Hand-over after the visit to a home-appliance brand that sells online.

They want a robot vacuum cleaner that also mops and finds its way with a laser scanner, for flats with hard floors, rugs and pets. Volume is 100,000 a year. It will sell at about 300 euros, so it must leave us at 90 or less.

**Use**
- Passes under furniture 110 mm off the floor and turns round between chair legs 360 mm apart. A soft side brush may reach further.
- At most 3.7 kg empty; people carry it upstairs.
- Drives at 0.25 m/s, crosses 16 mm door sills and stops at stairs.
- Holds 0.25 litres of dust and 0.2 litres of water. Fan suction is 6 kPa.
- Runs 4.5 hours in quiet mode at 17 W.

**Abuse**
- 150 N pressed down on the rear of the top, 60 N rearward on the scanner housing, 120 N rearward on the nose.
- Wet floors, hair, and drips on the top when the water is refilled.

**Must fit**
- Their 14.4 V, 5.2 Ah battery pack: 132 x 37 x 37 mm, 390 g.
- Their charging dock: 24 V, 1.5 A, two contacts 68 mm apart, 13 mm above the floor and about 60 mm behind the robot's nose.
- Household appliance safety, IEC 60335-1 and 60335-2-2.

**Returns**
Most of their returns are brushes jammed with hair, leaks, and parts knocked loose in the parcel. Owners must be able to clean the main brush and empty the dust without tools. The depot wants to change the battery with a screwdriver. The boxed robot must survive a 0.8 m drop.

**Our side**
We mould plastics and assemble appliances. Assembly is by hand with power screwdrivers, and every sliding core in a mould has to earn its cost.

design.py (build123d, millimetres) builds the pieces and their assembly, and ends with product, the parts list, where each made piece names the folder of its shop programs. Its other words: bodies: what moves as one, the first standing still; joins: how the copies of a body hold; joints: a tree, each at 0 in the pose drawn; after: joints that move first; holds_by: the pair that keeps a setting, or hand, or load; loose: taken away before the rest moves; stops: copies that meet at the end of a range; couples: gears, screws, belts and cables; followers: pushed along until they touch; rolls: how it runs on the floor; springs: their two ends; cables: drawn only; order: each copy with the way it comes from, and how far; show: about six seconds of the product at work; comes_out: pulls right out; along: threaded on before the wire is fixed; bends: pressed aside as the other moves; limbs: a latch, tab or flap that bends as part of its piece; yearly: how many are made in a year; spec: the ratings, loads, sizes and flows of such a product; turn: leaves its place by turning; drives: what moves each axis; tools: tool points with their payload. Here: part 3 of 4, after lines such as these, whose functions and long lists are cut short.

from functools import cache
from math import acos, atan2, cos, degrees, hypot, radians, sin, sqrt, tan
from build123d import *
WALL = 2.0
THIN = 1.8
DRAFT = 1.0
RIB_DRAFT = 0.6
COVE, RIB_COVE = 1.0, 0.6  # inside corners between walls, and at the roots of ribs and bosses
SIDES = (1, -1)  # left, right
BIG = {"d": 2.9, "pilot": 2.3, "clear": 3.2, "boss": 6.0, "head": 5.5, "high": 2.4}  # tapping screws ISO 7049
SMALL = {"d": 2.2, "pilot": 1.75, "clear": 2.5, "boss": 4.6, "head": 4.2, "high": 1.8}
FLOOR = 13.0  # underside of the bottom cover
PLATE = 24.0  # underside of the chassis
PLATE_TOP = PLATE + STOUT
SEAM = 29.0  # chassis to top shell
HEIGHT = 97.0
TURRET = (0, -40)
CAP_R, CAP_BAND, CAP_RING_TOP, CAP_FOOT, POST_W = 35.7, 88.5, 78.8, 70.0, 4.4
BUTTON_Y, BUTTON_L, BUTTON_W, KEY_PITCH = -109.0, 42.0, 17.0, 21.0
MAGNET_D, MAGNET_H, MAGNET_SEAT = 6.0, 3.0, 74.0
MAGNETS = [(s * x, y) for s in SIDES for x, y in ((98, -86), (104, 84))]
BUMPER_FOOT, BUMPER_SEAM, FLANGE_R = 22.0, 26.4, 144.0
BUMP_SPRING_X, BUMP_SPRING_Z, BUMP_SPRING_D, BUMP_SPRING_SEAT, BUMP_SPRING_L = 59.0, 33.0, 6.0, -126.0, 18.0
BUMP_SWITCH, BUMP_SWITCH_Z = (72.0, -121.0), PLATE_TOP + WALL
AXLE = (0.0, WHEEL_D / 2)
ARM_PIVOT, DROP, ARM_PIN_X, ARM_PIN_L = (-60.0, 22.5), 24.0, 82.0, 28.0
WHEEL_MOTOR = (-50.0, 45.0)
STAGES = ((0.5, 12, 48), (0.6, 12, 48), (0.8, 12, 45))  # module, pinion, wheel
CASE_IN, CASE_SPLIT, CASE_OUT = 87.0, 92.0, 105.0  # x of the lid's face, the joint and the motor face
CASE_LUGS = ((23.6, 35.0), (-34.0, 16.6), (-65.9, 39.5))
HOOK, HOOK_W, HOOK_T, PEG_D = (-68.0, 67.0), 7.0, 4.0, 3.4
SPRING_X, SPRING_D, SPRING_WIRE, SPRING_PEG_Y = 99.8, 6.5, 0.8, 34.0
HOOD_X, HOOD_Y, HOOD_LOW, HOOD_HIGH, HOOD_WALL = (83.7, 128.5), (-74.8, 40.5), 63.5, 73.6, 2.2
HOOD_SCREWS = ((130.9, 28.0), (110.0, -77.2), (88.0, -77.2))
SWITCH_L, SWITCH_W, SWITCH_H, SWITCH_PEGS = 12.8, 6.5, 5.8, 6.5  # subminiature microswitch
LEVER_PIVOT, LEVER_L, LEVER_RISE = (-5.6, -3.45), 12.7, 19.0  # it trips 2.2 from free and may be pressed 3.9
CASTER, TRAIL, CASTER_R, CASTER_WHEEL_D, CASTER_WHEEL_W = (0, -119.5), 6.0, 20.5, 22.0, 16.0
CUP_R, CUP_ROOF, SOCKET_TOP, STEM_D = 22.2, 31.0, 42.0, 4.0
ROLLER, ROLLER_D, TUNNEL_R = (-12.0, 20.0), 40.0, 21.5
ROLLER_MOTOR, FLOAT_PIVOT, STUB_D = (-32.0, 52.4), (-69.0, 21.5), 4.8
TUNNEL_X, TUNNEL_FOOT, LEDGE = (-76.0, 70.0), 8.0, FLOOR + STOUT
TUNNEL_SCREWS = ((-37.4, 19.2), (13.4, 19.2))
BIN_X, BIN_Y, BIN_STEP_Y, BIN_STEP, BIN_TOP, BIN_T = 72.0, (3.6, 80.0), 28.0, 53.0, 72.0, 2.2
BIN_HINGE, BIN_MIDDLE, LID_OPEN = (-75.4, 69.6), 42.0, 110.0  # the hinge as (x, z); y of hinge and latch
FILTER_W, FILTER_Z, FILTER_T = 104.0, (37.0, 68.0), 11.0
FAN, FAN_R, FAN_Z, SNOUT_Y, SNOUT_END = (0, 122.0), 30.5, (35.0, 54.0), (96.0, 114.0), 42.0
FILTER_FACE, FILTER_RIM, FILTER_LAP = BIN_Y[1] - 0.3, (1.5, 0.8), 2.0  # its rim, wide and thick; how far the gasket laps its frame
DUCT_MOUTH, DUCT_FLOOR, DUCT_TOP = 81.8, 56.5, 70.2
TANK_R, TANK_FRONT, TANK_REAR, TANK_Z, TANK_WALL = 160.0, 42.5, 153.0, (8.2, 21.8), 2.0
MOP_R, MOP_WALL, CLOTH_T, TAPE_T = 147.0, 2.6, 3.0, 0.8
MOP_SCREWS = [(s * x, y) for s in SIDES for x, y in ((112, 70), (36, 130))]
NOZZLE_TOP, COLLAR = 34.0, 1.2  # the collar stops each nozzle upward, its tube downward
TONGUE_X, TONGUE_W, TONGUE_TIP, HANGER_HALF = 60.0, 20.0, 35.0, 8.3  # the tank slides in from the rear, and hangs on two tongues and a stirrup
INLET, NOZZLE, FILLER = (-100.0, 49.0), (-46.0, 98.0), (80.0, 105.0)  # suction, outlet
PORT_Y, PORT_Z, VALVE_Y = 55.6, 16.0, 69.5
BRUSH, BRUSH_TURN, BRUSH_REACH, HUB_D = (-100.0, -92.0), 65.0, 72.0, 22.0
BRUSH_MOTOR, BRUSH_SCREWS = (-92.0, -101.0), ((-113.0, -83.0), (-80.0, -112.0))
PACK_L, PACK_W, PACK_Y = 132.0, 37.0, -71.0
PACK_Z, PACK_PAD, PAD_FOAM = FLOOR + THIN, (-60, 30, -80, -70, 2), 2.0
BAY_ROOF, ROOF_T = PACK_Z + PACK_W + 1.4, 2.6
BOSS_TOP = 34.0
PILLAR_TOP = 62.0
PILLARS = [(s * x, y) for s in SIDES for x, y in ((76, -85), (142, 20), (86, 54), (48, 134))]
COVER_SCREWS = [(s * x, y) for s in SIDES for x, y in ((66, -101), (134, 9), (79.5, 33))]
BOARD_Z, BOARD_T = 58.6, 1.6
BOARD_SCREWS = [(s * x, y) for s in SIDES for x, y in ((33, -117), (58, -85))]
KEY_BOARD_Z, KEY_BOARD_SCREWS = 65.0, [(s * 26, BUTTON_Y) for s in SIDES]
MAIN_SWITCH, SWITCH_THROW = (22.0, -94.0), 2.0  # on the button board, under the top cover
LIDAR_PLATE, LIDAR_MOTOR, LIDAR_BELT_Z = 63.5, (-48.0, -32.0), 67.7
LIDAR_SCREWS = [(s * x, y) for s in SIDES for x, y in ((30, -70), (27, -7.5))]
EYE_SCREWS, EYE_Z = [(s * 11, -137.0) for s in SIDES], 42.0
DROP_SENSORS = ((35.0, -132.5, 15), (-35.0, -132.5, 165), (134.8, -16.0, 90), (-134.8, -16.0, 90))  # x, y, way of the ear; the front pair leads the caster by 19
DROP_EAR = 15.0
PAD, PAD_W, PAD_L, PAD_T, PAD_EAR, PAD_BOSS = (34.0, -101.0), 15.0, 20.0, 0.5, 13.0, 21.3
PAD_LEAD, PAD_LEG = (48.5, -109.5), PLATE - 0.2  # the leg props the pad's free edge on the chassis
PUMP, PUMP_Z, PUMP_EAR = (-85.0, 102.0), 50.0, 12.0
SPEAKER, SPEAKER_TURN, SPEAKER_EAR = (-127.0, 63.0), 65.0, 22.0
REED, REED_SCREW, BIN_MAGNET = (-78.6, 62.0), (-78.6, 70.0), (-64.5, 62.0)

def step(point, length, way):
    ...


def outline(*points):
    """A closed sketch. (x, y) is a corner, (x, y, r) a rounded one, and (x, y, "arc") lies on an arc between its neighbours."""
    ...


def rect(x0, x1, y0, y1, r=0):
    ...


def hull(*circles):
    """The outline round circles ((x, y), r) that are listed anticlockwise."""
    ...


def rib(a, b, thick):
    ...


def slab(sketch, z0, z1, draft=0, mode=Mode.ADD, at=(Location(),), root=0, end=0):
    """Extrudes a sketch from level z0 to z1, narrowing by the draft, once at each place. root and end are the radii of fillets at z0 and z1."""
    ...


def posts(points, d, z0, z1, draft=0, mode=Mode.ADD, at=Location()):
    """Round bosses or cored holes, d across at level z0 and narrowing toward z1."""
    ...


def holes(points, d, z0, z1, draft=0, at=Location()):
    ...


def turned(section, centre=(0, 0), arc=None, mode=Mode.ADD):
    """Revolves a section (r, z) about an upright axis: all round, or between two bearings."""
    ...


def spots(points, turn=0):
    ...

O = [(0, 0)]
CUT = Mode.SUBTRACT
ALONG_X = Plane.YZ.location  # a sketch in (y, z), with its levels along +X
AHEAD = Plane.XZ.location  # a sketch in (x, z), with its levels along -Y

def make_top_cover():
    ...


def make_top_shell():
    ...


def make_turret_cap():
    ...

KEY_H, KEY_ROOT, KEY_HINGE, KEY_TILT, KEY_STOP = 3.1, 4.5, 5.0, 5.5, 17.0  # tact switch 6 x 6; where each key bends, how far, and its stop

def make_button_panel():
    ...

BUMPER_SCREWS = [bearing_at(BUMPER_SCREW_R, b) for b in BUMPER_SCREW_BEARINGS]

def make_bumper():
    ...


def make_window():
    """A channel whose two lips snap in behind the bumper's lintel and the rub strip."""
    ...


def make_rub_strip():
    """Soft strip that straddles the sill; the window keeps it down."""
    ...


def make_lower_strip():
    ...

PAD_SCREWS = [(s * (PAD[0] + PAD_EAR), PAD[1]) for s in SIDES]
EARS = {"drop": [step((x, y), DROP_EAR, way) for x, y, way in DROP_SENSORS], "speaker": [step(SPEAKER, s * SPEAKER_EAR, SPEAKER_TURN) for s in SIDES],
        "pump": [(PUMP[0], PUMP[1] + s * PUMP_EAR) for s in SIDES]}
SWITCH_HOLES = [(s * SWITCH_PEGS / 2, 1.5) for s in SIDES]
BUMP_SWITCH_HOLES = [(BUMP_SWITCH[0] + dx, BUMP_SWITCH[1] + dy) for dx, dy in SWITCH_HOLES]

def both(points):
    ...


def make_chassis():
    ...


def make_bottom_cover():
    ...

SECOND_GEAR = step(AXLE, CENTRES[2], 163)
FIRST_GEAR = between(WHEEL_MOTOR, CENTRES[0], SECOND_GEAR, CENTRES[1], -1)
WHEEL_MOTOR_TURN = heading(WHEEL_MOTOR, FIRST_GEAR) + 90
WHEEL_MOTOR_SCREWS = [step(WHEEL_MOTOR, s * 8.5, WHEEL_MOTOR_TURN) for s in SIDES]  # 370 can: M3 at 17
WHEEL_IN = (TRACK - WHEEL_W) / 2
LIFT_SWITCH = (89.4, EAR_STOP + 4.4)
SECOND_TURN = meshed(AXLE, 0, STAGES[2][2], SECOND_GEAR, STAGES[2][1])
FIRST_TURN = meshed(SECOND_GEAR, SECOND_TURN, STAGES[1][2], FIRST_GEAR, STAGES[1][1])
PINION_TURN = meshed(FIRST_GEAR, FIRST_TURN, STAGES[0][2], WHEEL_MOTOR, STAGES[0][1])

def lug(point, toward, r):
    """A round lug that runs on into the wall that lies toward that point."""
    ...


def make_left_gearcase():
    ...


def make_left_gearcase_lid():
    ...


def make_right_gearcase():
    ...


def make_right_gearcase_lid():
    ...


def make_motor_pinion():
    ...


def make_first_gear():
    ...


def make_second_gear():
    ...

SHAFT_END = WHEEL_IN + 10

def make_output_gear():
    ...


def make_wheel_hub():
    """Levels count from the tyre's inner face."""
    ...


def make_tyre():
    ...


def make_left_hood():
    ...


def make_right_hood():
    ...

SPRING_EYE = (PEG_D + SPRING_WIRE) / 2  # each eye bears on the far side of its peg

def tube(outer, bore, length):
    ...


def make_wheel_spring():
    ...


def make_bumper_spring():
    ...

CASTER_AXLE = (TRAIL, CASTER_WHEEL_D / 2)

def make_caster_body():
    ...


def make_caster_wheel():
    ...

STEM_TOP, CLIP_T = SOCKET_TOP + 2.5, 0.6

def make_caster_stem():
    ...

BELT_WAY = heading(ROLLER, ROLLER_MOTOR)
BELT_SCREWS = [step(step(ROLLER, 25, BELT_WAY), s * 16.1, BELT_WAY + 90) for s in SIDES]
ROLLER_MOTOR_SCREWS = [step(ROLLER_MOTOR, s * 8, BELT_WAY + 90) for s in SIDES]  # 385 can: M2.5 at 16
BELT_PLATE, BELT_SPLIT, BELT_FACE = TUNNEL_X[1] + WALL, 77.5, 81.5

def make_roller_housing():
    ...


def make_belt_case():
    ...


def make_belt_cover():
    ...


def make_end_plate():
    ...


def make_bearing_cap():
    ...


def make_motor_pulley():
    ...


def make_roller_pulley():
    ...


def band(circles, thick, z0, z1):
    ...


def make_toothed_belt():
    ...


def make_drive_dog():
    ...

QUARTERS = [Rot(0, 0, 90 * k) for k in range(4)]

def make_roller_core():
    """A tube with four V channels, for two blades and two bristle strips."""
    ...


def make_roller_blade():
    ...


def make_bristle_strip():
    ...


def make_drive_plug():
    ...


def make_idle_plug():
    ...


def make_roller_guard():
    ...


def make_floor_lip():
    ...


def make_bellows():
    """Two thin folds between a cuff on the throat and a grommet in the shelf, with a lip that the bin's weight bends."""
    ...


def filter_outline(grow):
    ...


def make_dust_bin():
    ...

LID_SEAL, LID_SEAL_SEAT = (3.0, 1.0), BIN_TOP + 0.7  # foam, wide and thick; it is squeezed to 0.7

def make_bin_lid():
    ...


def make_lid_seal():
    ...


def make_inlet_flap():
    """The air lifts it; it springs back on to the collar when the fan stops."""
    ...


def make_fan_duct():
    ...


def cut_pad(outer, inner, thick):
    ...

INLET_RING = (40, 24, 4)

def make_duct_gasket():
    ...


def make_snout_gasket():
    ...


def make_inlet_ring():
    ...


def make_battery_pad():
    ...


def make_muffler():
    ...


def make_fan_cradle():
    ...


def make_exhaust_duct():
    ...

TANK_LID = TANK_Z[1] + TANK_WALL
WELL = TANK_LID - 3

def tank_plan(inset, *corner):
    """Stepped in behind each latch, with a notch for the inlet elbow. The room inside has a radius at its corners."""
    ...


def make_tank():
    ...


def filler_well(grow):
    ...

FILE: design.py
def make_tank_lid():
    z, half = TANK_Z[1], TONGUE_W / 2
    with BuildPart() as tongue:
        slab(outline((-half, TANK_FRONT), (-half, TONGUE_TIP + 3), (2 - half, TONGUE_TIP), (half - 2, TONGUE_TIP), (half, TONGUE_TIP + 3), (half, TANK_FRONT)), z, TANK_LID)
        slab(outline((TONGUE_TIP, z), (TONGUE_TIP + 3, z), (TONGUE_TIP, z + 1.2)), -half, half, mode=CUT, at=[ALONG_X])
    with BuildPart() as lid:
        slab(tank_plan(0), z, TANK_LID)
        slab(tank_plan(TANK_WALL + 0.2, 1.8), z, z - 1.2)
        slab(tank_plan(TANK_WALL + 1.4, 0.6), z, z - 1.2, mode=CUT)
        add([place * tongue.part for place in spots(both([(TONGUE_X, 0)]))])
        slab(filler_well(1.5), z, WELL - 1.5, root=RIB_COVE)
        slab(filler_well(0), TANK_LID, WELL, mode=CUT, end=RIB_COVE)
        holes([FILLER], 14, WELL, WELL - 1.5)
        holes([NOZZLE], 5.4, z, TANK_LID)
    return lid.part


def make_filler_plug():
    with BuildPart() as plug:
        turned(outline((0, WELL + 2), (10.6, WELL + 2), (10.6, WELL), (7.3, WELL), (7.3, WELL - 3.5), (6.6, WELL - 4.3), (5.2, WELL - 4.3), (5, WELL), (0, WELL)))
        slab(rect(0, 23, -5, 5, 4), WELL + 2, WELL + 0.8)  # a tab, with room for a fingertip beyond it
        slab(rect(19.5, 21.5, -3, 3, 0.8), WELL + 2, WELL + 2.8)
        holes([(0, 3)], 0.8, WELL, WELL + 2)  # lets air in as the pump draws
    return plug.part


def make_port_seal():
    """Levels count into the tank. The inlet elbow slides into one end, and the check valve sits in the other."""
    with BuildPart() as seal:
        turned(outline((2.6, -1), (4.4, -1), (4.4, 0), (3.15, 0), (3.15, 1.9), (3.5, 2.1), (3.5, 2.8), (3, 4), (3, 10), (1.8, 10), (1.8, 0.4)))
    return seal.part


def mop_plan(r, front, corner):
    x = sqrt(r**2 - front**2)
    return outline((-x, front, corner), (x, front, corner), (0, r, "arc"))


TAPE = (120.0, 18.0)
TAPES = [(62, 54.5), (-62, 54.5), (0, 114)]  # two hold the leading edge
# A narrow channel forks twice, so that the way to each of its four holes is equally long
FORK_Y, DRIP_Y, DRIP_PITCH = 86.0, 75.0, 66.0
CHANNELS = [(NOZZLE, (0, NOZZLE[1])), ((0, NOZZLE[1]), (0, FORK_Y)), ((-DRIP_PITCH, FORK_Y), (DRIP_PITCH, FORK_Y))]
CHANNELS += [way for s in SIDES for way in (((s * DRIP_PITCH, FORK_Y), (s * DRIP_PITCH, DRIP_Y)), ((s * DRIP_PITCH / 2, DRIP_Y), (s * DRIP_PITCH * 1.5, DRIP_Y)))]
DRIPS = [(DRIP_PITCH * (k - 1.5), DRIP_Y) for k in range(4)]


def make_mop_plate():
    top, floor = TANK_Z[0], CLOTH_T + MOP_WALL
    with BuildPart() as plate:
        slab(mop_plan(MOP_R, TANK_FRONT + 1, 14), top, CLOTH_T, 12)
        slab(mop_plan(MOP_R - 2.2, TANK_FRONT + 3.2, 11.8), top, floor, 12, CUT, end=COVE)
        posts(MOP_SCREWS, 8, floor, top, DRAFT)
        holes(MOP_SCREWS, 4.8, CLOTH_T, top - THIN, DRAFT)
        holes(MOP_SCREWS, SMALL["clear"], CLOTH_T, top)
        slab(rect(-TAPE[0] / 2 - 0.3, TAPE[0] / 2 + 0.3, -TAPE[1] / 2 - 0.3, TAPE[1] / 2 + 0.3), CLOTH_T, CLOTH_T + TAPE_T, mode=CUT, at=spots(TAPES))
        for wall, mode in ((1.3, Mode.ADD), (0, CUT)):
            posts([NOZZLE], 5.8 + 2 * wall, floor, top, mode=mode)
            for (x0, y0), (x1, y1) in CHANNELS:
                r = 0.8 + wall
                slab(rect(min(x0, x1) - r, max(x0, x1) + r, min(y0, y1) - r, max(y0, y1) + r), floor, top, mode=mode)
        holes(DRIPS, 1, CLOTH_T, floor)
    return plate.part


def cloth_plan(inset):
    return mop_plan(MOP_R + 2 - inset, TANK_FRONT - 1 + inset, 15.5 - inset)


def make_cloth():
    return cut_pad(cloth_plan(0), None, CLOTH_T)


def make_cloth_binding():
    """A tape folded round the cloth's edge."""
    with BuildPart() as binding:
        slab(cloth_plan(-0.5), 0, CLOTH_T)
        slab(cloth_plan(4), 0, CLOTH_T, mode=CUT)
        slab(cloth_plan(0), 0.3, CLOTH_T - 0.3, mode=CUT)
    return binding.part


# Side brush

HUB_FOOT, ARM_Z, ARM_T, SQUARE = 8.3, 11.0, 2.2, 5.0
ARM_LINE = [(7, ARM_Z), (13, ARM_Z), (24, 8.6), (40, 2.4)]
TUFT_LINE = [(32, 6.6), (40, 3.5), (46, 1.8), (53, 1.1), (BRUSH_REACH, 0.85)]  # the middle of the bristles, whose root is moulded into the arm
THIRDS = [Rot(0, 0, 120 * k) for k in range(3)]


def make_brush_hub():
    with BuildPart() as hub:
        turned(outline((0, HUB_FOOT), (6.5, HUB_FOOT, 8), (HUB_D / 2, ARM_Z - 0.8), (HUB_D / 2, ARM_Z), (0, ARM_Z)))
        slab(rect(-4, 4, -4, 4, 1), ARM_Z, 20, RIB_DRAFT)
        slab(rect(-SQUARE / 2 - 0.12, SQUARE / 2 + 0.12, -SQUARE / 2 - 0.12, SQUARE / 2 + 0.12, RIB_COVE), 20, ARM_Z + 1, RIB_DRAFT, CUT)
        holes(O, SMALL["head"] + 0.4, HUB_FOOT, HUB_FOOT + 2)
        holes(O, SMALL["clear"], HUB_FOOT, 20)
    return hub.part


def along(line, thick):
    return outline(*[(r, z - thick / 2) for r, z in line], *[(r, z + thick / 2) for r, z in line[::-1]])


def make_brush_arms():
    with BuildPart() as arm:
        slab(outline(*ARM_LINE, *[(r, z + ARM_T) for r, z in ARM_LINE[::-1]]), -4, 4, at=[AHEAD])
        slab(along([(30, 7.4), TUFT_LINE[1]], 3.9), -4, 4, at=[AHEAD])  # a sleeve round the tuft's root
        slab(outline((6, -3.4), (41, -2.4), (41, 2.4), (6, 3.4)), 0, 20, mode=Mode.INTERSECT)
        add(make_tuft(), mode=CUT)
    with BuildPart() as arms:
        posts(O, 19, ARM_Z, ARM_Z + ARM_T)
        add([place * arm.part for place in THIRDS])
        slab(rect(-4, 4, -4, 4, 1), ARM_Z, 20, RIB_DRAFT, CUT)
    return arms.part


def make_tuft():
    with BuildPart() as tuft:
        slab(along(TUFT_LINE, 1.7), -7, 7, at=[AHEAD])
        slab(outline((30, -1.4), (41, -1.4), (48, -2.6), (BRUSH_REACH - 0.5, -6), (BRUSH_REACH, 0), (BRUSH_REACH - 0.5, 6), (48, 2.6), (41, 1.4), (30, 1.4)), -1, 20, mode=Mode.INTERSECT)
        slab(outline((BRUSH_REACH - 9, 0), (BRUSH_REACH + 1, -0.4), (BRUSH_REACH + 1, 0.4)), -1, 5, mode=CUT, at=[Pos(40, 0) * Rot(0, 0, a) * Pos(-40, 0) for a in (-6, -2, 2, 6)])
    return tuft.part


# Charging pads and boards


def make_charging_pad():
    x, t, z = PAD_W / 2, PAD_T, PAD_BOSS
    with BuildPart() as pad:
        slab(outline((-x, FLOOR, 2 * t), (x, FLOOR, 2 * t), (x, z, t), (PAD_EAR + 4, z), (PAD_EAR + 4, z + t), (x - t, z + t, 2 * t), (x - t, FLOOR + t, t),
                     (t - x, FLOOR + t, t), (t - x, PAD_LEG), (-x, PAD_LEG)), -PAD_L / 2, PAD_L / 2, at=[AHEAD])
        holes([(PAD_EAR, 0)], SMALL["clear"], z, z + t)
    return pad.part


BOARD_EDGE = [(-70, -80), (-70, -116), (-50, -136), (50, -136), (70, -116), (70, -80)]
BOARD_HOLES = list(zip(BOARD_SCREWS, (3.2, 2.7, 3.2, 2.7)))
KEY_BOARD_EDGE = [(-31, 19), (-31, -4), (-24, -11), (24, -11), (31, -4), (31, 19)]
KEY_SOCKET = (0, KEY_BOARD_EDGE[0][1])
# Side-entry sockets at the board's edge: name, series, pins, mouth's middle, the way it faces. Sockets that take the same plug have the same pin-out
SOCKETS = {"battery": ("XH", 5, (45.5, -80), 90), "roller": ("SPOX", 2, (18, -80), 90), "lidar": ("PH", 7, (-3, -80), 90), "pump": ("PicoBlade", 4, (-16, -80), 90), "speaker": ("PicoBlade", 2, (-23.2, -80), 90),
           "reed": ("PH", 2, (-36.6, -80), 90), "fan": ("XH", 4, (-47.2, -80), 90), "keys": ("PH", 5, (61.3, -124.7), -45), "eye": ("PH", 4, (3.6, -136), -90), "brush": ("PicoBlade", 3, (-5.6, -136), -90)}
for hand, s in zip(("left", "right"), SIDES):
    SOCKETS |= {f"{hand} {name}": ("PH", pins, (s * 70, y), 90 - s * 90) for name, pins, y in (("lift", 2, -91.8), ("wheel", 6, -103))}
    SOCKETS |= {f"{hand} {name}": (*kind, (s * x, -136), -90) for name, *kind, x in (("pad", "ZE", 2, 12.8), ("bumper", "PH", 2, 20), ("front drop", "PH", 3, 28.1), ("side drop", "PH", 3, 37.2))}
# JST's PH, XH and ZE, Molex's SPOX and PicoBlade: pitch, width beyond the pins, depth, height
SERIES = {"PH": (2.0, 3.9, 7.6, 4.8), "XH": (2.5, 4.9, 11.5, 6.1), "ZE": (1.5, 4.5, 8.2, 5.8), "SPOX": (2.5, 4.9, 7.9, 4.9), "PicoBlade": (1.25, 3.0, 5.5, 3.5)}


def make_main_board():
    with BuildPart() as board:
        slab(outline(*BOARD_EDGE), 0, BOARD_T)
        for point, d in BOARD_HOLES:
            holes([point], d, 0, BOARD_T)
    return board.part


def make_button_board():
    with BuildPart() as board:
        slab(outline(*KEY_BOARD_EDGE), 0, BOARD_T)
        holes([(x, 0) for x, _ in KEY_BOARD_SCREWS], 2.7, 0, BOARD_T)
        holes([(MAIN_SWITCH[0] + s * 4.1, MAIN_SWITCH[1] - BUTTON_Y) for s in SIDES], 1.5, 0, BOARD_T)  # for the tabs of the switch's frame
    return board.part


# Bought parts


def plug_in_socket(series, pins):
    """A socket with its keyed plug in it; the mouth is at x = 0 and faces +X."""
    pitch, extra, depth, high = SERIES[series]
    half = ((pins - 1) * pitch + extra) / 2
    with BuildPart() as socket:
        slab(rect(-depth, 0, -half, half), 0, high)
        slab(rect(0, 2, -half + 0.2, half - 0.2), 0.6, high - 0.4)
    return socket.part


def pan_screw(d, length, head, high, point):
    with BuildPart() as screw:
        tip = (d * 0.1, d * 0.8) if point else (d * 0.38, d * 0.12)
        turned(outline((0, -length), (tip[0], -length), (d / 2, tip[1] - length), (d / 2, 0), (head / 2, 0), (head / 2, high * 0.55), (head * 0.33, high), (0, high)))
        slab(rect(-head * 0.26, head * 0.26, -d * 0.09, d * 0.09), high, high * 0.45, mode=CUT, at=[Rot(0, 0, 0), Rot(0, 0, 90)])
    return screw.part


def tapping_screw(size, length):
    return pan_screw(size["d"], length, size["head"], size["high"], True)


def dowel(d, length):
    with BuildPart() as pin:
        posts(O, d, 0, length)
        chamfer(pin.edges().filter_by(GeomType.CIRCLE), d / 10)
    return pin.part


def bearing_rings(bore, split, outer, width):
    return tube(split, bore, width), tube(outer, split + 0.1, width)


def make_e_clip():
    with BuildPart() as clip:
        posts(O, 7, 0, CLIP_T)
        holes(O, 3.2, 0, CLIP_T)
        slab(outline((0, -1.35), (4, -1.9), (4, 1.9), (0, 1.35)), 0, CLIP_T, mode=CUT)
    return clip.part


def can_motor(d, length, boss, shaft, spacing, thread):
    """Case of a brushed motor: its face is at z = 0 and the can lies toward +Z."""
    with BuildPart() as can:
        posts(O, d, 0, length)
        chamfer(can.edges().filter_by(GeomType.CIRCLE), 0.8)
        posts(O, boss, 0, -1.6)
        holes(O, shaft + 0.06, -2, length)
        holes([(s * spacing / 2, 0) for s in SIDES], thread, 0, 4)
    return can.part


WHEEL_CAN, ROLLER_CAN = (24.4, 30.8, 8.3, 2.0, 17.0, 3.0), (27.7, 38.0, 10.0, 2.3, 16.0, 2.5)


def make_wheel_rotor():
    with BuildPart() as rotor:
        posts(O, WHEEL_CAN[3], -6, WHEEL_CAN[1] + 4.6)
        posts(O, 11, WHEEL_CAN[1] + 2.2, WHEEL_CAN[1] + 4.6)  # eight-pole magnet
    return rotor.part


def make_encoder_board():
    z = WHEEL_CAN[1]
    with BuildPart() as board:
        posts(O, 22, z, z + 1.4)
        holes(O, 5, z, z + 1.4)
        slab(rect(-5, 5, 6.2, 9.6), z + 1.4, z + 5)
        slab(rect(-2, 2, -8, -6.2), z + 1.4, z + 4.4)  # Hall sensor
    return board.part


def make_roller_rotor():
    with BuildPart() as rotor:
        posts(O, ROLLER_CAN[3], -9, ROLLER_CAN[1])
    return rotor.part


GEARBOX_TOP = BOSS_TOP + 4


def make_brush_gearmotor():
    motor, *ears = [(x - BRUSH[0], y - BRUSH[1]) for x, y in (BRUSH_MOTOR, *BRUSH_SCREWS)]
    with BuildPart() as unit:
        slab(hull(((0, 0), 12.5), (motor, 12.5)), PLATE_TOP, GEARBOX_TOP)
        posts([motor], 21, GEARBOX_TOP, GEARBOX_TOP + 18)
        posts([motor], 6, GEARBOX_TOP + 18, GEARBOX_TOP + 19.5)
        posts(O, 10, PLATE_TOP, PLATE - 2)
        for ear in ears:
            slab(lug(ear, (0, 0), 3), BOSS_TOP, BOSS_TOP + 1.6)
        holes(ears, SMALL["clear"], BOSS_TOP, GEARBOX_TOP)
        holes(O, 7.1, PLATE - 2, BOSS_TOP)
    return unit.part


def make_brush_shaft():
    with BuildPart() as shaft:
        posts(O, 7, 20.5, BOSS_TOP)
        slab(rect(-SQUARE / 2, SQUARE / 2, -SQUARE / 2, SQUARE / 2, 0.5), ARM_Z + 1, 20.5)
        holes(O, SMALL["pilot"], ARM_Z + 1, 19)
    return shaft.part


LIDAR_AT = (LIDAR_MOTOR[0] - TURRET[0], LIDAR_MOTOR[1] - TURRET[1])
LIDAR_PULLEYS = (27.5, 3.5)


def make_lidar_base():
    ears, top = [(x - TURRET[0], y - TURRET[1]) for x, y in LIDAR_SCREWS], LIDAR_PLATE + WALL
    with BuildPart() as base:
        slab(hull(((0, 0), 30), (LIDAR_AT, 13)), LIDAR_PLATE, top)
        for ear in ears:
            slab(hull((ear, 3.6), ((ear[0] / 2, ear[1] / 2), 7)), LIDAR_PLATE, top)
        posts(ears, 6.4, top, CAP_FOOT)
        holes(ears, BIG["clear"], LIDAR_PLATE, CAP_FOOT)
        posts(O, 44, LIDAR_PLATE, LIDAR_PLATE - 6.5)  # holds the bearing, the coils and the light gate
        holes(O, 24.1, top, LIDAR_PLATE - 4.5)
        holes([LIDAR_AT], 6, LIDAR_PLATE, top)
    return base.part


def make_lidar_head():
    r, z = LIDAR_PULLEYS[0], LIDAR_BELT_Z
    with BuildPart() as head:
        turned(outline((0, LIDAR_PLATE - 4.5), (12, LIDAR_PLATE - 4.5), (12, z - 1.6), (r + 1, z - 1.6), (r, z - 0.8), (r, z + 0.8), (r + 1, z + 1.6), (31.5, z + 3), (31, HEIGHT - 4.6, 2), (0, HEIGHT - 4.6)))
        holes([(-11, 83.5)], 9, 35, 25, at=AHEAD)  # lens
        holes([(14, 83.5)], 5.5, 35, 25, at=AHEAD)  # laser
    return head.part


def make_lidar_motor():
    with BuildPart() as motor:
        posts(O, 24.4, LIDAR_PLATE, LIDAR_PLATE - 12.5)
        holes(O, 2.06, LIDAR_PLATE, LIDAR_PLATE - 10)
    return motor.part


def make_lidar_pulley():
    r, z = LIDAR_PULLEYS[1], LIDAR_BELT_Z
    with BuildPart() as pulley:
        turned(outline((0, LIDAR_PLATE - 10), (1, LIDAR_PLATE - 10), (1, z - 1.6), (r + 1, z - 1.6), (r, z - 0.8), (r, z + 0.8), (r + 1, z + 1.6), (0, z + 1.6)))
    return pulley.part


def make_lidar_belt():
    return band(list(zip(((0, 0), LIDAR_AT), LIDAR_PULLEYS)), 1.4, LIDAR_BELT_Z - 0.7, LIDAR_BELT_Z + 0.7)


def make_fan_housing():
    (z0, z1), (y0, y1) = FAN_Z, [y - FAN[1] for y in SNOUT_Y]
    with BuildPart() as fan:
        posts(O, 2 * FAN_R, z0, z1)
        fillet(fan.edges().filter_by(GeomType.CIRCLE), 4)
        slab(rect(y0, y1, z0, z1, 2), 0, SNOUT_END, at=[ALONG_X])
        posts(O, INLET_RING[1], z1, z1 + 2)
        posts(O, 34, z0, z0 - 7)  # motor and its driver
        holes(O, 2 * FAN_R - 4, z0 + 2, z1 - 2)
        slab(rect(y0 + 1.5, y1 - 1.5, z0 + 2, z1 - 2), 5, SNOUT_END, mode=CUT, at=[ALONG_X])
        holes(O, INLET_RING[1] - 2.4, z1 - 2, z1 + 2)
        holes(O, 3.06, z0 + 2, z0 - 5)
    return fan.part


def make_impeller():
    z = FAN_Z[0] + 2.6
    with BuildPart() as impeller:
        posts(O, 50, z, z + 1.2)
        posts(O, 3, z, FAN_Z[0] - 5)
        posts(O, 10, z + 1.2, z + 6, 30)
        slab(outline((9, 0), (18.5, 4.2, "arc"), (21.2, 13), (20.4, 13.2), (17.8, 4.8, "arc"), (9, 0.9)), z + 1.2, FAN_Z[1] - 3, at=[Rot(0, 0, 40 * k) for k in range(9)])
    return impeller.part


def make_filter():
    """Mesh, foam and pleats in one frame; its outer face is at level 0."""
    with BuildPart() as frame:
        slab(filter_outline(0), 0, FILTER_T)
        slab(filter_outline(FILTER_RIM[0]), 0, FILTER_RIM[1])
        slab(rect(-5, 5, FILTER_Z[0] + 4, FILTER_Z[1] - 4, 2), 0, FILTER_T - 3, mode=CUT, at=spots(both([(7, 0)])))  # finger pockets beside a grip
        for z, way in zip(FILTER_Z, (-1, 1)):  # two barbs on each long side snap behind the bin's wall
            barb = outline((BIN_T - 0.1, z - way), (BIN_T - 0.1, z + way * 0.1), (BIN_T + 0.4, z + way * 0.65), (BIN_T + 0.9, z + way * 0.65), (BIN_T + 3.5, z), (BIN_T + 3.5, z - way))
            slab(barb, -3, 3, at=[Pos(x, 0, 0) * Rot(0, -90, 0) for x in (-22, 22)])
        pleat = outline((-1.6, -0.1), (1.6, -0.1), (0, FILTER_T - 3))
        slab(pleat, -FILTER_Z[0] - 2, -FILTER_Z[1] + 2, mode=CUT, at=[Pos(4 * k, 0, 0) * AHEAD for k in range(-12, 13) if abs(k) > 3])
    return frame.part


def make_battery():
    with BuildPart() as pack:
        slab(rect(-PACK_W / 2, PACK_W / 2, 0, PACK_W, 9), -PACK_L / 2, PACK_L / 2, at=[ALONG_X])
    return pack.part


def make_microswitch():
    with BuildPart() as switch:
        slab(rect(-SWITCH_L / 2, SWITCH_L / 2, -SWITCH_W / 2, SWITCH_W / 2), 0, SWITCH_H)
        holes([LEVER_PIVOT], 1.3, 0.9, SWITCH_H - 0.9)
        slab(rect(-0.4, 0.4, 0, SWITCH_W / 2 + 2.5), 2.6, 3.2, at=spots([(-5, 0), (0, 0), (5, 0)]))
        holes(SWITCH_HOLES, 2.1, 0, SWITCH_H)
    return switch.part


def make_switch_lever():
    with BuildPart() as lever:
        slab(rib(LEVER_PIVOT, step(LEVER_PIVOT, LEVER_L, -LEVER_RISE), 0.3), 1, SWITCH_H - 1)
        posts([LEVER_PIVOT], 1.2, 1, SWITCH_H - 1)
    return lever.part


def eared_box(box, z0, z1, ears, ear_z):
    """A sensor or speaker in its own case, with ears for screws."""
    slab(box, z0, z1)
    for ear in ears:
        slab(hull((ear, 3), ((ear[0] / 2, ear[1] / 2), 3)), ear_z, ear_z + 1.6)
    holes(ears, SMALL["clear"], ear_z, ear_z + 1.6)


def make_drop_sensor():
    with BuildPart() as sensor:
        eared_box(rect(-10, 10, -4, 4, 1), BUMPER_FOOT + 0.9, BOSS_TOP + 1.6, [(DROP_EAR, 0)], BOSS_TOP)
        holes([(-4, 0), (4, 0)], 4.5, BUMPER_FOOT + 0.9, PLATE)
    return sensor.part


def make_front_eye():
    with BuildPart() as eye:
        slab(rect(-24, 24, -9.5, -4, 1), EYE_Z, EYE_Z + 14)
        slab(rect(-15, 15, -5, 3, 1), EYE_Z, EYE_Z + 1.6)
        holes([(x, 0) for x, _ in EYE_SCREWS], SMALL["clear"], EYE_Z, EYE_Z + 1.6)
        holes([(x, EYE_Z + 9) for x in (-18, -6, 6, 18)], 5, 10, 7.5, at=AHEAD)
    return eye.part


def make_speaker():
    with BuildPart() as speaker:
        eared_box(rect(-17, 17, -7, 7, 2), BOSS_TOP, BOSS_TOP + 33, [(s * SPEAKER_EAR, 0) for s in SIDES], BOSS_TOP)
        holes([(0, BOSS_TOP + 18)], 26, -7, -5, 40, at=AHEAD)
    return speaker.part


def make_reed_switch():
    """Upright, along the field of the bin's magnet."""
    with BuildPart() as reed:
        eared_box(rect(-3, 3, -3, 3, 1), PLATE_TOP + 0.3, PLATE_TOP + 13, [(0, REED_SCREW[1] - REED[1])], BOSS_TOP)
    return reed.part


def make_pump():
    with BuildPart() as pump:
        eared_box(rect(-4, 16, -7.5, 7.5, 1.5), PUMP_Z - 9, PUMP_Z + 7, [(0, s * PUMP_EAR) for s in SIDES], PUMP_Z - 9)
        posts([(0, PUMP_Z)], 14, -4, -22, at=ALONG_X)
        posts([(s * 4, PUMP_Z) for s in SIDES], 3, 16, 21, at=ALONG_X)
    return pump.part


def hose_barb():
    """A square collar, the shank that the chassis grips, and the barb above it."""
    slab(rect(-3.3, 3.3, -3.3, 3.3, 0.5), PLATE, PLATE + COLLAR)
    turned(outline((0, PLATE), (2, PLATE), (2, SEAM), (1.5, SEAM), (1.5, NOZZLE_TOP - 2), (1.85, NOZZLE_TOP - 2), (1.4, NOZZLE_TOP), (0, NOZZLE_TOP)))


def make_nozzle():
    with BuildPart() as nozzle:
        hose_barb()
        holes(O, 2.2, PLATE, NOZZLE_TOP)
    return nozzle.part


def make_inlet_elbow():
    tip = PORT_Y + 5.5 - INLET[1]
    with BuildPart() as elbow:
        hose_barb()
        posts(O, 4.6, PLATE, PORT_Z - 2.3)
        posts([(0, PORT_Z)], 4, 0, 1.3 - tip, at=AHEAD)
        posts([(0, PORT_Z)], 4, 1.3 - tip, -tip, 17, at=AHEAD)
        holes(O, 2.2, PORT_Z - 1.2, NOZZLE_TOP)
        holes([(0, PORT_Z)], 2, 0, -tip, at=AHEAD)
    return elbow.part


def make_tank_valve():
    """It draws from the tank's floor, and opens only to the pump's suction."""
    foot = TANK_Z[0] + TANK_WALL + 0.8
    with BuildPart() as valve:
        posts(O, 7, foot, PORT_Z + 3.5)
        posts([(0, PORT_Z)], 4, 0, 7.5, at=AHEAD)
        holes(O, 2.6, foot, PORT_Z + 1.3)
        holes([(0, PORT_Z)], 2, 0, 7.5, at=AHEAD)
    return valve.part


def make_main_switch():
    with BuildPart() as switch:
        slab(rect(-4.3, 4.3, -2.15, 2.15), 0, 4.7)
        slab(rect(-1 - SWITCH_THROW / 2, 1 + SWITCH_THROW / 2, -1.05, 1.05), 2, 4.7, mode=CUT)
    return switch.part


def make_main_slider():
    with BuildPart() as slider:
        slab(rect(SWITCH_THROW / 2 - 1, SWITCH_THROW / 2 + 1, -1, 1), 2, 7.8)
    return slider.part


def make_tact_switch():
    with BuildPart() as switch:
        slab(rect(-3, 3, -3, 3), 0, KEY_H - 1.2)
    return switch.part


def make_tact_plunger():
    with BuildPart() as plunger:
        posts(O, 3, KEY_H - 1.2, KEY_H)
    return plunger.part


def make_hook_tape():
    return cut_pad(rect(-TAPE[0] / 2, TAPE[0] / 2, -TAPE[1] / 2, TAPE[1] / 2), None, TAPE_T)


# Places


def across(way, x, point, turn=0):
    """At x and the point (y, z), turned about X, with the piece's z along way * X."""
    return Pos(x, *point) * Rot(turn, 0, 0) * ALONG_X * Rot(0 if way > 0 else 180, 0, 0)


def from_above(points, z):
    return [Pos(x, y, z) for x, y in points]


def from_below(points, z):
    return [Pos(x, y, z) * Rot(180, 0, 0) for x, y in points]


def switch_at(side, point, z):
    """A microswitch on its side; the right one is turned over."""
    return Pos(side * point[0], point[1], z + SWITCH_H * (side < 0)) * Rot(0, 0 if side > 0 else 180, 0)


def sockets(*kind):
    return [Pos(*at, BOARD_Z + BOARD_T) * Rot(0, 0, way) for series, pins, at, way in SOCKETS.values() if (series, pins) == kind]


ROLLER_TURN = -45
ROLLER_AT = across(1, 0, ROLLER, ROLLER_TURN)
BRUSH_AT = Pos(*BRUSH) * Rot(0, 0, BRUSH_TURN)

if __name__ == "__main__":
    big, long_screw, small, slim = tapping_screw(BIG, 9.5), tapping_screw(BIG, 16), tapping_screw(SMALL, 6.5), tapping_screw(SMALL, 9.5)
    switch_screw = pan_screw(2, 10, 3.8, 1.6, True)
    m3, m25 = pan_screw(3, 5, 5.6, 2.4, False), pan_screw(2.5, 5, 5, 2.1, False)
    magnet, gear_pin, arm_pin = dowel(MAGNET_D, MAGNET_H), dowel(2, 16), dowel(3, ARM_PIN_L)
    inner_688, outer_688 = bearing_rings(8, 10.6, 16, 5)
    inner_686, outer_686 = bearing_rings(6, 8.2, 13, 5)
    inner_683, outer_683 = bearing_rings(3, 4.3, 7, 3)
    wheel_can, wheel_rotor, encoder = can_motor(*WHEEL_CAN), make_wheel_rotor(), make_encoder_board()
    pinion, first_gear, second_gear, output_gear = make_motor_pinion(), make_first_gear(), make_second_gear(), make_output_gear()
    hub, tyre, wheel_spring, bumper_spring = make_wheel_hub(), make_tyre(), make_wheel_spring(), make_bumper_spring()
    switch, lever, drop_sensor, pad = make_microswitch(), make_switch_lever(), make_drop_sensor(), make_charging_pad()
    blade, bristles, tuft, tape = make_roller_blade(), make_bristle_strip(), make_tuft(), make_hook_tape()
    key, plunger, keys = make_tact_switch(), make_tact_plunger(), from_above(both([(KEY_PITCH / 2, BUTTON_Y)]), KEY_BOARD_Z + BOARD_T)
    ph = {pins: plug_in_socket("PH", pins) for pins in range(2, 8)}
    pad_socket = plug_in_socket("ZE", 2)
    motors = [across(s, s * CASE_OUT, WHEEL_MOTOR, WHEEL_MOTOR_TURN + 90 - 90 * s) for s in SIDES]
    switches = [switch_at(s, LIFT_SWITCH, HOOD_LOW) for s in SIDES] + [switch_at(s, BUMP_SWITCH, BUMP_SWITCH_Z) for s in SIDES]
    assembly = Compound(children=[
        Location() * make_chassis(),  # Chassis-1
        Location() * make_bottom_cover(),  # Bottom cover-1
        Location() * make_top_shell(),  # Top shell-1
        Location() * make_top_cover(),  # Top cover-1
        Pos(*TURRET) * make_turret_cap(),  # Turret cap-1
        Pos(0, BUTTON_Y) * make_button_panel(),  # Button panel-1
        *[place * magnet for place in from_above(MAGNETS, MAGNET_SEAT)],  # Cover magnet
        *[place * magnet for place in from_above(MAGNETS, MAGNET_SEAT - MAGNET_H)],  # Shell magnet
        *[place * big for place in from_above(PILLARS, PILLAR_TOP + WALL)],  # Shell screw
        *[place * big for place in from_below(COVER_SCREWS, PLATE - WALL)],  # Bottom screw
        Location() * make_bumper(),  # Bumper-1
        Location() * make_window(),  # Window-1
        Location() * make_rub_strip(),  # Rub strip-1
        Location() * make_lower_strip(),  # Lower strip-1
        *[place * small for place in from_below(BUMPER_SCREWS, BUMPER_SEAM - WALL)],  # Bumper screw
        *[Pos(s * BUMP_SPRING_X, BUMP_SPRING_SEAT, BUMP_SPRING_Z) * AHEAD * bumper_spring for s in SIDES],  # Bumper spring
        *[place * switch for place in switches],  # Microswitch
        *[place * lever for place in switches],  # Switch lever
        *[place * switch_screw for place in from_above(both(BUMP_SWITCH_HOLES[:1]), BUMP_SWITCH_Z + SWITCH_H)],  # Switch screw
        ALONG_X * make_left_gearcase(),  # Left gearcase-1
        ALONG_X * make_right_gearcase(),  # Right gearcase-1
        ALONG_X * make_left_gearcase_lid(),  # Left gearcase lid-1
        ALONG_X * make_right_gearcase_lid(),  # Right gearcase lid-1
        Location() * make_left_hood(),  # Left hood-1
        Location() * make_right_hood(),  # Right hood-1

        *[place * slim for place in from_below(both(HOOD_SCREWS), PLATE)],  # Hood screw
        *[across(-s, s * (CASE_SPLIT - THIN), point) * small for s in SIDES for point in CASE_LUGS],  # Gearcase screw
        *[place * wheel_can for place in motors],  # Wheel motor
        *[place * wheel_rotor for place in motors],  # Wheel rotor
        *[place * encoder for place in motors],  # Wheel encoder
        *[across(-s, s * (CASE_OUT - THIN), point) * m3 for s in SIDES for point in WHEEL_MOTOR_SCREWS],  # Wheel motor screw
        *[across(s, s * CASE_IN, WHEEL_MOTOR, PINION_TURN) * pinion for s in SIDES],  # Motor pinion
        *[across(s, s * CASE_IN, FIRST_GEAR, FIRST_TURN) * first_gear for s in SIDES],  # First gear
        *[across(s, s * CASE_IN, SECOND_GEAR, SECOND_TURN) * second_gear for s in SIDES],  # Second gear
        *[across(s, s * CASE_IN, AXLE) * output_gear for s in SIDES],  # Output gear
        *[across(s, s * (CASE_IN + 1), point) * gear_pin for s in SIDES for point in (FIRST_GEAR, SECOND_GEAR)],  # Gear pin
        *[across(s, s * ARM_PIN_X, ARM_PIVOT) * arm_pin for s in SIDES],  # Arm pin
        *[across(-s, s * WHEEL_IN, AXLE) * inner_688 for s in SIDES],  # Wheel bearing inner
        *[across(-s, s * WHEEL_IN, AXLE) * outer_688 for s in SIDES],  # Wheel bearing outer
        *[across(s, s * WHEEL_IN, AXLE) * hub for s in SIDES],  # Wheel hub
        *[across(s, s * WHEEL_IN, AXLE) * tyre for s in SIDES],  # Tyre
        *[across(s, s * (SHAFT_END + WALL), AXLE) * big for s in SIDES],  # Wheel screw
        *[Pos(s * SPRING_X, SPRING_PEG_Y + SPRING_EYE, HOOK[1]) * AHEAD * wheel_spring for s in SIDES],  # Wheel spring
        Pos(*CASTER) * make_caster_body(),  # Caster body-1
        Pos(*CASTER) * make_caster_stem(),  # Caster stem-1
        Pos(*CASTER, SOCKET_TOP + 0.12) * make_e_clip(),  # Caster clip-1
        Pos(*CASTER) * across(1, -12, CASTER_AXLE) * dowel(3, 24),  # Caster axle-1
        Pos(*CASTER) * across(1, 0, CASTER_AXLE) * make_caster_wheel(),  # Caster wheel-1
        Location() * make_roller_housing(),  # Roller housing-1
        ALONG_X * make_belt_case(),  # Belt case-1
        ALONG_X * make_belt_cover(),  # Belt cover-1
        ALONG_X * make_end_plate(),  # End plate-1
        ALONG_X * make_bearing_cap(),  # Bearing cap-1
        Location() * make_roller_guard(),  # Roller guard-1
        ALONG_X * make_floor_lip(),  # Floor lip-1
        *[across(s, x + s * WALL, point) * small for s, x in zip(SIDES, TUNNEL_X[::-1]) for point in TUNNEL_SCREWS],  # Housing screw
        *[across(1, BELT_SPLIT + 1.6, point) * small for point in BELT_SCREWS],  # Belt cover screw
        across(-1, TUNNEL_X[1], ROLLER_MOTOR, BELT_WAY + 90) * can_motor(*ROLLER_CAN),  # Roller motor-1
        across(-1, TUNNEL_X[1], ROLLER_MOTOR) * make_roller_rotor(),  # Roller rotor-1
        *[across(1, BELT_PLATE, point) * m25 for point in ROLLER_MOTOR_SCREWS],  # Roller motor screw
        across(1, 0, ROLLER_MOTOR) * make_motor_pulley(),  # Motor pulley-1
        ALONG_X * make_toothed_belt(),  # Toothed belt-1
        ROLLER_AT * make_roller_pulley(),  # Roller pulley-1
        ROLLER_AT * make_drive_dog(),  # Drive dog-1
        across(1, BELT_PLATE, ROLLER) * inner_686,  # Pulley bearing inner-1
        across(1, BELT_PLATE, ROLLER) * outer_686,  # Pulley bearing outer-1
        across(1, TUNNEL_X[0] + 2, ROLLER) * inner_683,  # Idle bearing inner-1
        across(1, TUNNEL_X[0] + 2, ROLLER) * outer_683,  # Idle bearing outer-1
        across(1, TUNNEL_X[0] + 2, ROLLER) * dowel(3, 14),  # Roller pin-1
        ROLLER_AT * make_roller_core(),  # Roller core-1
        ROLLER_AT * make_drive_plug(),  # Drive plug-1
        ROLLER_AT * make_idle_plug(),  # Idle plug-1
        *[ROLLER_AT * place * blade for place in QUARTERS[::2]],  # Roller blade
        *[ROLLER_AT * place * bristles for place in QUARTERS[1::2]],  # Bristle strip
        Location() * make_bellows(),  # Bellows-1
        Location() * make_dust_bin(),  # Dust bin-1
        Location() * make_bin_lid(),  # Bin lid-1
        Pos(0, 0, LID_SEAL_SEAT - LID_SEAL[1]) * make_lid_seal(),  # Lid seal-1
        Pos(BIN_HINGE[0], BIN_MIDDLE + 18, BIN_HINGE[1]) * AHEAD * dowel(2, 36),  # Lid pin-1
        Location() * make_inlet_flap(),  # Inlet flap-1
        Pos(0, FILTER_FACE, 0) * AHEAD * make_filter(),  # Filter-1
        Pos(*BIN_MAGNET, PLATE_TOP + BIN_T) * magnet,  # Bin magnet-1
        Location() * make_fan_duct(),  # Fan duct-1
        Pos(0, DUCT_MOUTH, 0) * AHEAD * make_duct_gasket(),  # Duct gasket-1
        Pos(*FAN, FAN_Z[1]) * make_inlet_ring(),  # Inlet ring-1
        Pos(*FAN) * make_fan_cradle(),  # Fan cradle-1
        Pos(*FAN) * make_fan_housing(),  # Fan housing-1
        Pos(*FAN) * make_impeller(),  # Impeller-1
        Pos(SNOUT_END - 4.5, 0, 0) * ALONG_X * make_snout_gasket(),  # Snout gasket-1
        Location() * make_exhaust_duct(),  # Exhaust duct-1
        Pos(0, 0, PLATE_TOP) * make_muffler(),  # Muffler-1
        Location() * make_tank(),  # Tank-1
        Location() * make_tank_lid(),  # Tank lid-1
        Pos(*FILLER) * make_filler_plug(),  # Filler plug-1
        Pos(INLET[0], PORT_Y, PORT_Z) * Rot(-90, 0, 0) * make_port_seal(),  # Port seal-1
        Pos(INLET[0], VALVE_Y) * make_tank_valve(),  # Tank valve-1
        Location() * make_mop_plate(),  # Mop plate-1
        *[place * small for place in from_below(MOP_SCREWS, TANK_Z[0] - THIN)],  # Mop screw
        *[place * tape for place in from_above(TAPES, CLOTH_T)],  # Hook tape
        Location() * make_cloth(),  # Cloth-1
        Location() * make_cloth_binding(),  # Cloth binding-1
        Pos(*NOZZLE) * make_nozzle(),  # Nozzle-1
        Pos(*INLET) * make_inlet_elbow(),  # Inlet elbow-1
        Pos(*PUMP) * make_pump(),  # Pump-1
        Pos(*BRUSH) * make_brush_gearmotor(),  # Brush gearmotor-1
        BRUSH_AT * make_brush_shaft(),  # Brush shaft-1
        BRUSH_AT * make_brush_hub(),  # Brush hub-1
        BRUSH_AT * make_brush_arms(),  # Brush arms-1
        *[BRUSH_AT * place * tuft for place in THIRDS],  # Tuft
        from_below([BRUSH], HUB_FOOT + 2)[0] * small,  # Brush screw-1
        Pos(*TURRET) * make_lidar_base(),  # Lidar base-1
        Pos(*TURRET) * make_lidar_head(),  # Lidar head-1
        Pos(*TURRET) * make_lidar_belt(),  # Lidar belt-1
        Pos(*LIDAR_MOTOR) * make_lidar_motor(),  # Lidar motor-1
        Pos(*LIDAR_MOTOR) * make_lidar_pulley(),  # Lidar pulley-1
        *[place * long_screw for place in from_above(LIDAR_SCREWS, CAP_FOOT + 1.6)],  # Lidar screw
        Pos(0, PACK_Y, PACK_Z) * make_battery(),  # Battery-1
        Pos(0, 0, BAY_ROOF - PAD_FOAM) * make_battery_pad(),  # Battery pad-1
        Pos(0, 0, BOARD_Z) * make_main_board(),  # Main board-1
        *[place * big for place in from_above(BOARD_SCREWS[::2], BOARD_Z + BOARD_T)],  # Board screw
        *[place * small for place in from_above(BOARD_SCREWS[1::2], BOARD_Z + BOARD_T)],  # Rear board screw
        sockets("XH", 5)[0] * plug_in_socket("XH", 5),  # Battery socket-1
        sockets("XH", 4)[0] * plug_in_socket("XH", 4),  # Fan socket-1
        sockets("SPOX", 2)[0] * plug_in_socket("SPOX", 2),  # Roller socket-1
        sockets("PicoBlade", 2)[0] * plug_in_socket("PicoBlade", 2),  # Speaker socket-1
        sockets("PicoBlade", 3)[0] * plug_in_socket("PicoBlade", 3),  # Brush socket-1
        sockets("PicoBlade", 4)[0] * plug_in_socket("PicoBlade", 4),  # Pump socket-1
        *[place * pad_socket for place in sockets("ZE", 2)],  # Pad socket
        *[place * ph[2] for place in sockets("PH", 2)],  # Two-way socket
        *[place * ph[3] for place in sockets("PH", 3)],  # Three-way socket
        *[place * ph[4] for place in sockets("PH", 4)],  # Four-way socket
        *[place * ph[5] for place in sockets("PH", 5)],  # Five-way socket
        *[place * ph[6] for place in sockets("PH", 6)],  # Six-way socket
        *[place * ph[7] for place in sockets("PH", 7)],  # Seven-way socket
        Pos(0, BUTTON_Y, KEY_BOARD_Z) * make_button_board(),  # Button board-1
        Pos(0, BUTTON_Y + KEY_SOCKET[1], KEY_BOARD_Z + BOARD_T) * Rot(0, 0, 90) * ph[6],  # Button socket-1
        Pos(*MAIN_SWITCH, KEY_BOARD_Z + BOARD_T) * make_main_switch(),  # Main switch-1
        Pos(*MAIN_SWITCH, KEY_BOARD_Z + BOARD_T) * make_main_slider(),  # Main slider-1
        *[place * key for place in keys],  # Tact switch
        *[place * plunger for place in keys],  # Tact plunger
        *[place * small for place in from_below(KEY_BOARD_SCREWS, KEY_BOARD_Z)],  # Button board screw
        *[place * pad for place in spots([(*PAD, 0), (-PAD[0], PAD[1], 180)])],  # Charging pad
        *[place * small for place in from_below(PAD_SCREWS, PAD_BOSS)],  # Pad screw
        *[place * drop_sensor for place in spots(DROP_SENSORS)],  # Drop sensor
        Pos(0, EYE_SCREWS[0][1]) * make_front_eye(),  # Front eye-1
        Pos(*SPEAKER) * Rot(0, 0, SPEAKER_TURN) * make_speaker(),  # Speaker-1
        Pos(*REED) * make_reed_switch(),  # Reed switch-1
        *[place * small for place in from_above([*EARS["drop"], *EARS["speaker"], *BRUSH_SCREWS, REED_SCREW], BOSS_TOP + 1.6)],  # Module screw
        *[place * small for place in from_above(EARS["pump"], PUMP_Z - 9 + 1.6) + from_above(EYE_SCREWS, EYE_Z + 1.6)],  # Module screw
    ])

# The product

UP, DOWN, FORE, REAR = [0, 0, 1], [0, 0, -1], [0, -1, 0], [0, 1, 0]
HANDS = (("left", 1, 1), ("right", -1, 2))
WHITE, GREY, BLACK = "#f4f4f4 plastic", "#b4b4c0 plastic", "black plastic"
WHEEL_UNIT = "brushed DC motor 370, 14.4 V 5 W 4800 rpm, stall torque 16 mN m, knurled shaft, with Hall encoder"
ROLLER_UNIT = "brushed DC motor 385, 14.4 V 15 W 5000 rpm, knurled shaft"
BRUSH_UNIT = "DC gear motor for a side brush, 14.4 V 2 W, 50:1, 150 rpm"
LIDAR_UNIT = "360 degree triangulation lidar with its DC motor and belt, 5 V 2 W"
FAN_UNIT = "brushless fan motor with blower and driver, 14.4 V 40 W, 35000 rpm, 6000 Pa"
KEY_UNIT = "soft tact switch 6 x 6 x 3.1, 12 V 50 mA"
SWITCH_UNIT = "subminiature microswitch with lever, 30 V 0.1 A"
MAIN_UNIT = "slide switch with detent, single pole, 30 V 0.1 A"


def made(names, material, finish, **more):
    return {name: {"folder": name.lower().replace(" ", "_"), "material": material, "finish": finish, **more} for name in names.split(", ")}


def bought(names, what, finish=None, grams=None, **more):
    return {name: {"bought": what, **({"finish": finish, "grams": grams} if finish else {}), **more} for name in names.split(", ")}


def copies(name, last, first=1):
    return [f"{name}-{k}" for k in range(first, last + 1)]


def ones(names, k=1):
    return [f"{name}-{k}" for name in names.split(", ")]


def share(name, each, k):
    """The copies of a piece that belong to the left (1) or the right (2) side."""
    return copies(name, each * k, each * (k - 1) + 1)


def tapped(can):
    return [{"male": False, "d": can[5], "pitch": 0.5 if can[5] == 3 else 0.45, "from": [s * can[4] / 2, 0, 0], "to": [s * can[4] / 2, 0, 4]} for s in SIDES]


def put(names, way=None, travel=60, **more):
    return {"put": [names] if isinstance(names, str) else names, **({"from": way, "travel": travel} if way else {}), **more}


def hinge(name, on, at, axis, **more):
    return {"name": name, "type": "hinge", "on": on, "moves": name, "at": list(at), "axis": axis, **more}


def wheel_module(hand, s, k):
    """Bodies, joints, meshes, joins and assembly steps of one wheel module."""
    case, lid, hood = ones(f"{hand.title()} gearcase, {hand.title()} gearcase lid, {hand.title()} hood")
    arm, wheel, second, first, rotor = [f"{hand} {body}" for body in ("arm", "wheel", "second gear", "first gear", "rotor")]
    gears, out, inward = ones("Output gear, Second gear, First gear, Motor pinion", k), [s, 0, 0], [-s, 0, 0]
    train = (wheel, second, first, rotor)
    levers = ((f"{hand} lift switch", k, LIFT_SWITCH, HOOD_LOW, case), (f"{hand} bumper switch", k + 2, BUMP_SWITCH, BUMP_SWITCH_Z, "Bumper-1"))
    return {
        "bodies": {arm: [case, lid, *ones("Wheel motor, Wheel encoder, Arm pin, Wheel bearing outer", k), *share("Gearcase screw", 3, k), *share("Wheel motor screw", 2, k), *share("Gear pin", 2, k)],
                   wheel: ones("Output gear, Wheel bearing inner, Wheel hub, Tyre, Wheel screw", k), second: [gears[1]], first: [gears[2]], rotor: ones("Wheel rotor, Motor pinion", k),
                   **{name: ones("Switch lever", n) for name, n, *_ in levers}},
        "joints": [hinge(arm, "chassis", (s * CASE_SPLIT, *ARM_PIVOT), [-1, 0, 0], range=[0, DROP], lifted=True),
                   *[hinge(body, arm, (s * (CASE_SPLIT + 5), *point), [1, 0, 0]) for body, point in zip(train, (AXLE, SECOND_GEAR, FIRST_GEAR, WHEEL_MOTOR))],
                   *[hinge(name, "chassis", (s * (x + LEVER_PIVOT[0]), y + LEVER_PIVOT[1], z + SWITCH_H / 2), [0, 0, s], range=[0, LEVER_RISE]) for name, _, (x, y), z, _ in levers]],
        "couples": [{"follows": train[n + 1], "drive": train[n], "ratio": -teeth / pinion, "between": [gears[n + 1], gears[n]]} for n, (_, pinion, teeth) in enumerate(STAGES[::-1])],
        "stops": [{"joint": arm, "at": at, "between": [case, hood]} for at in (0, DROP)],
        "springs": [{"copy": f"Wheel spring-{k}", "from": ["chassis", [s * SPRING_X, SPRING_PEG_Y + SPRING_EYE, HOOK[1]]], "to": [arm, [s * SPRING_X, HOOK[0] - SPRING_EYE, HOOK[1]]]}],
        "followers": [{"joint": name, "between": [f"Switch lever-{n}", presser], "toward": -1} for name, n, _, _, presser in levers],
        # 60:1 on a motor of 3.3 mN m rated and 16 mN m stalled, at 75% efficiency
        "drives": [{"joint": wheel, "by": ones("Wheel motor, Wheel rotor", k), "rated": 0.15, "peak": 0.72, "speed": 480}],
        "joins": [[*ones("Motor pinion, Wheel rotor", k), "press"], [f"Wheel bearing outer-{k}", case, "press"], [f"Arm pin-{k}", case, "press"], [*ones("Tyre, Wheel hub", k), "overmould"],
                  [f"Microswitch-{k}", hood, "press"]],
        "order": [{"group": wheel, "steps": [put(f"Wheel hub-{k}"), put(f"Tyre-{k}", in_place="poured")]}, {"group": f"{hand} module", "steps": [
            put(case), put(ones("Wheel motor, Wheel rotor, Wheel encoder", k), out, 20), put(share("Wheel motor screw", 2, k), inward, 20), put(gears[3], inward, 20),
            put(ones("Wheel bearing inner, Wheel bearing outer", k), out, 10), put(share("Gear pin", 2, k), inward, 25), put(gears[2], inward, 25), put(gears[1], inward, 25),
            put(gears[0], inward, 35), put(lid, inward, 15), put(share("Gearcase screw", 3, k), inward, 15), put(f"@{wheel}", out, 40), put(f"Wheel screw-{k}", out, 25)]},
            put(f"@{hand} module", UP, 90), put(f"Arm pin-{k}", out, 90), put(hood, UP, 70), put(share("Hood screw", 3, k), DOWN, 30),
            put(ones("Microswitch, Switch lever", k), UP, 20), put(f"Wheel spring-{k}", UP, 20), put(ones("Microswitch, Switch lever", k + 2), UP), put(f"Switch screw-{k}", UP)],
    }


MODULES = [wheel_module(*hand) for hand in HANDS]
BOARD_SOCKETS = [*ones("Battery socket, Fan socket, Roller socket, Speaker socket, Brush socket, Pump socket, Four-way socket, Five-way socket, Seven-way socket"),
                 *copies("Pad socket", 2), *copies("Two-way socket", 5), *copies("Three-way socket", 4), *copies("Six-way socket", 2)]


def of_modules(key):
    return [item for module in MODULES for item in module[key]]


UPRIGHT = Vector(0, 0, 1)


def lead(d, finishes, *points):
    """Cores side by side through points (x, y, z) of the chassis; a fourth item names another body."""
    places = [Vector(p[:3]) for p in points]
    legs = [(b - a).normalized() for a, b in zip(places, places[1:])]
    ways = [(come + go).normalized() for come, go in zip(legs[:1] + legs, legs + legs[-1:])]
    side, cores = UPRIGHT.cross(ways[0]), [[] for _ in finishes]
    for point, place, way in zip(points, places, ways):
        level = UPRIGHT.cross(way)
        side = (level * level.dot(side) if abs(way.Z) < 0.5 else side - way * side.dot(way)).normalized()
        for k, core in enumerate(cores):
            core.append([(*point[3:], "chassis")[0], [round(v, 1) for v in place + side * d * (k - (len(cores) - 1) / 2)], [round(v, 2) for v in way]])
    return [{"d": d, "finish": finish, "through": core} for finish, core in zip(finishes, cores)]


def plug(name):
    """Where a lead leaves its plug on the main board, and a point just clear of it."""
    series, _, mouth, way = SOCKETS[name]
    return [(*step(mouth, out, way), BOARD_Z + BOARD_T + SERIES[series][3] / 2) for out in (2, 2.6)]


def lane(z):
    """The way to the rear, between the bin bay and the right hood, under the bin's hinge."""
    return [(-66, -51, max(z, 57.4)), (-77, -22, z), (-79.2, 15, z), (-78.4, 45, z)]


def side_leads(hand, s, k):
    def here(*points):
        return [(s * x, *rest) for x, *rest in points]

    y = LIFT_SWITCH[1]
    return [
        lead(0.9, POWER + FOUR, *plug(f"{hand} wheel"), *here((90, -99, 60.6), (108, -87, 59), (122, -79.6, 57), (129, -76.6, 52), (131.8, -72.4, 44), (133.4, -69, 37.5), (135.8, -66, 37), (137.2, -64, 44),
                                                              (139.4, -61.4, 51, f"{hand} arm"), (139.4, -57.4, 52, f"{hand} arm"))),  # the loop lets the arm drop
        lead(0.9, SWITCH, *plug(f"{hand} lift"), *here((82, -92, 64), (87, -76, 67.5), (85, y - 8, 70.6), (84.4, y + 2, 70.4), (84.4, y + 5, HOOD_LOW + 3.2))),
        lead(0.9, SENSOR, *plug(f"{hand} side drop"), *here((40, -140.4, 60.4), (45, -138.2, 57), (62, -128.5, 56), (84, -116, 60), (105, -97, 63), (120, -79, 65), (131, -66, 65), (135, -46, 62), (135, -25, 50), (135, -20, BOSS_TOP + 1.6))),
        lead(0.9, SENSOR, *plug(f"{hand} front drop"), *here((29, -141.5, 60.4), (31, -141.6, 54), (34, -135, 44), (*DROP_SENSORS[0][:2], BOSS_TOP + 1.6))),
        lead(0.9, SWITCH, *plug(f"{hand} bumper"), *here((22.6, -141.4, 60.4), (26, -138.6, 56.8), (40, -130, 50), (58, -117, 43), (68, -113, 38), (BUMP_SWITCH[0], BUMP_SWITCH[1] + 4.8, BUMP_SWITCH_Z + 3.2))),
        # Each pad comes with its own lead soldered on, plus in its plug's first way and minus in the second, and the plug goes up through the slot
        lead(1.2, [POWER[k - 1]], *plug(f"{hand} pad"), *here((15.8, -142.4, 60), (18.8, -138.6, 57.2), (24, -132, 53), (38, -125, 47), (46.5, -114, 40), (*PAD_LEAD, 30), (*PAD_LEAD, PAD_BOSS + PAD_T))),
    ]
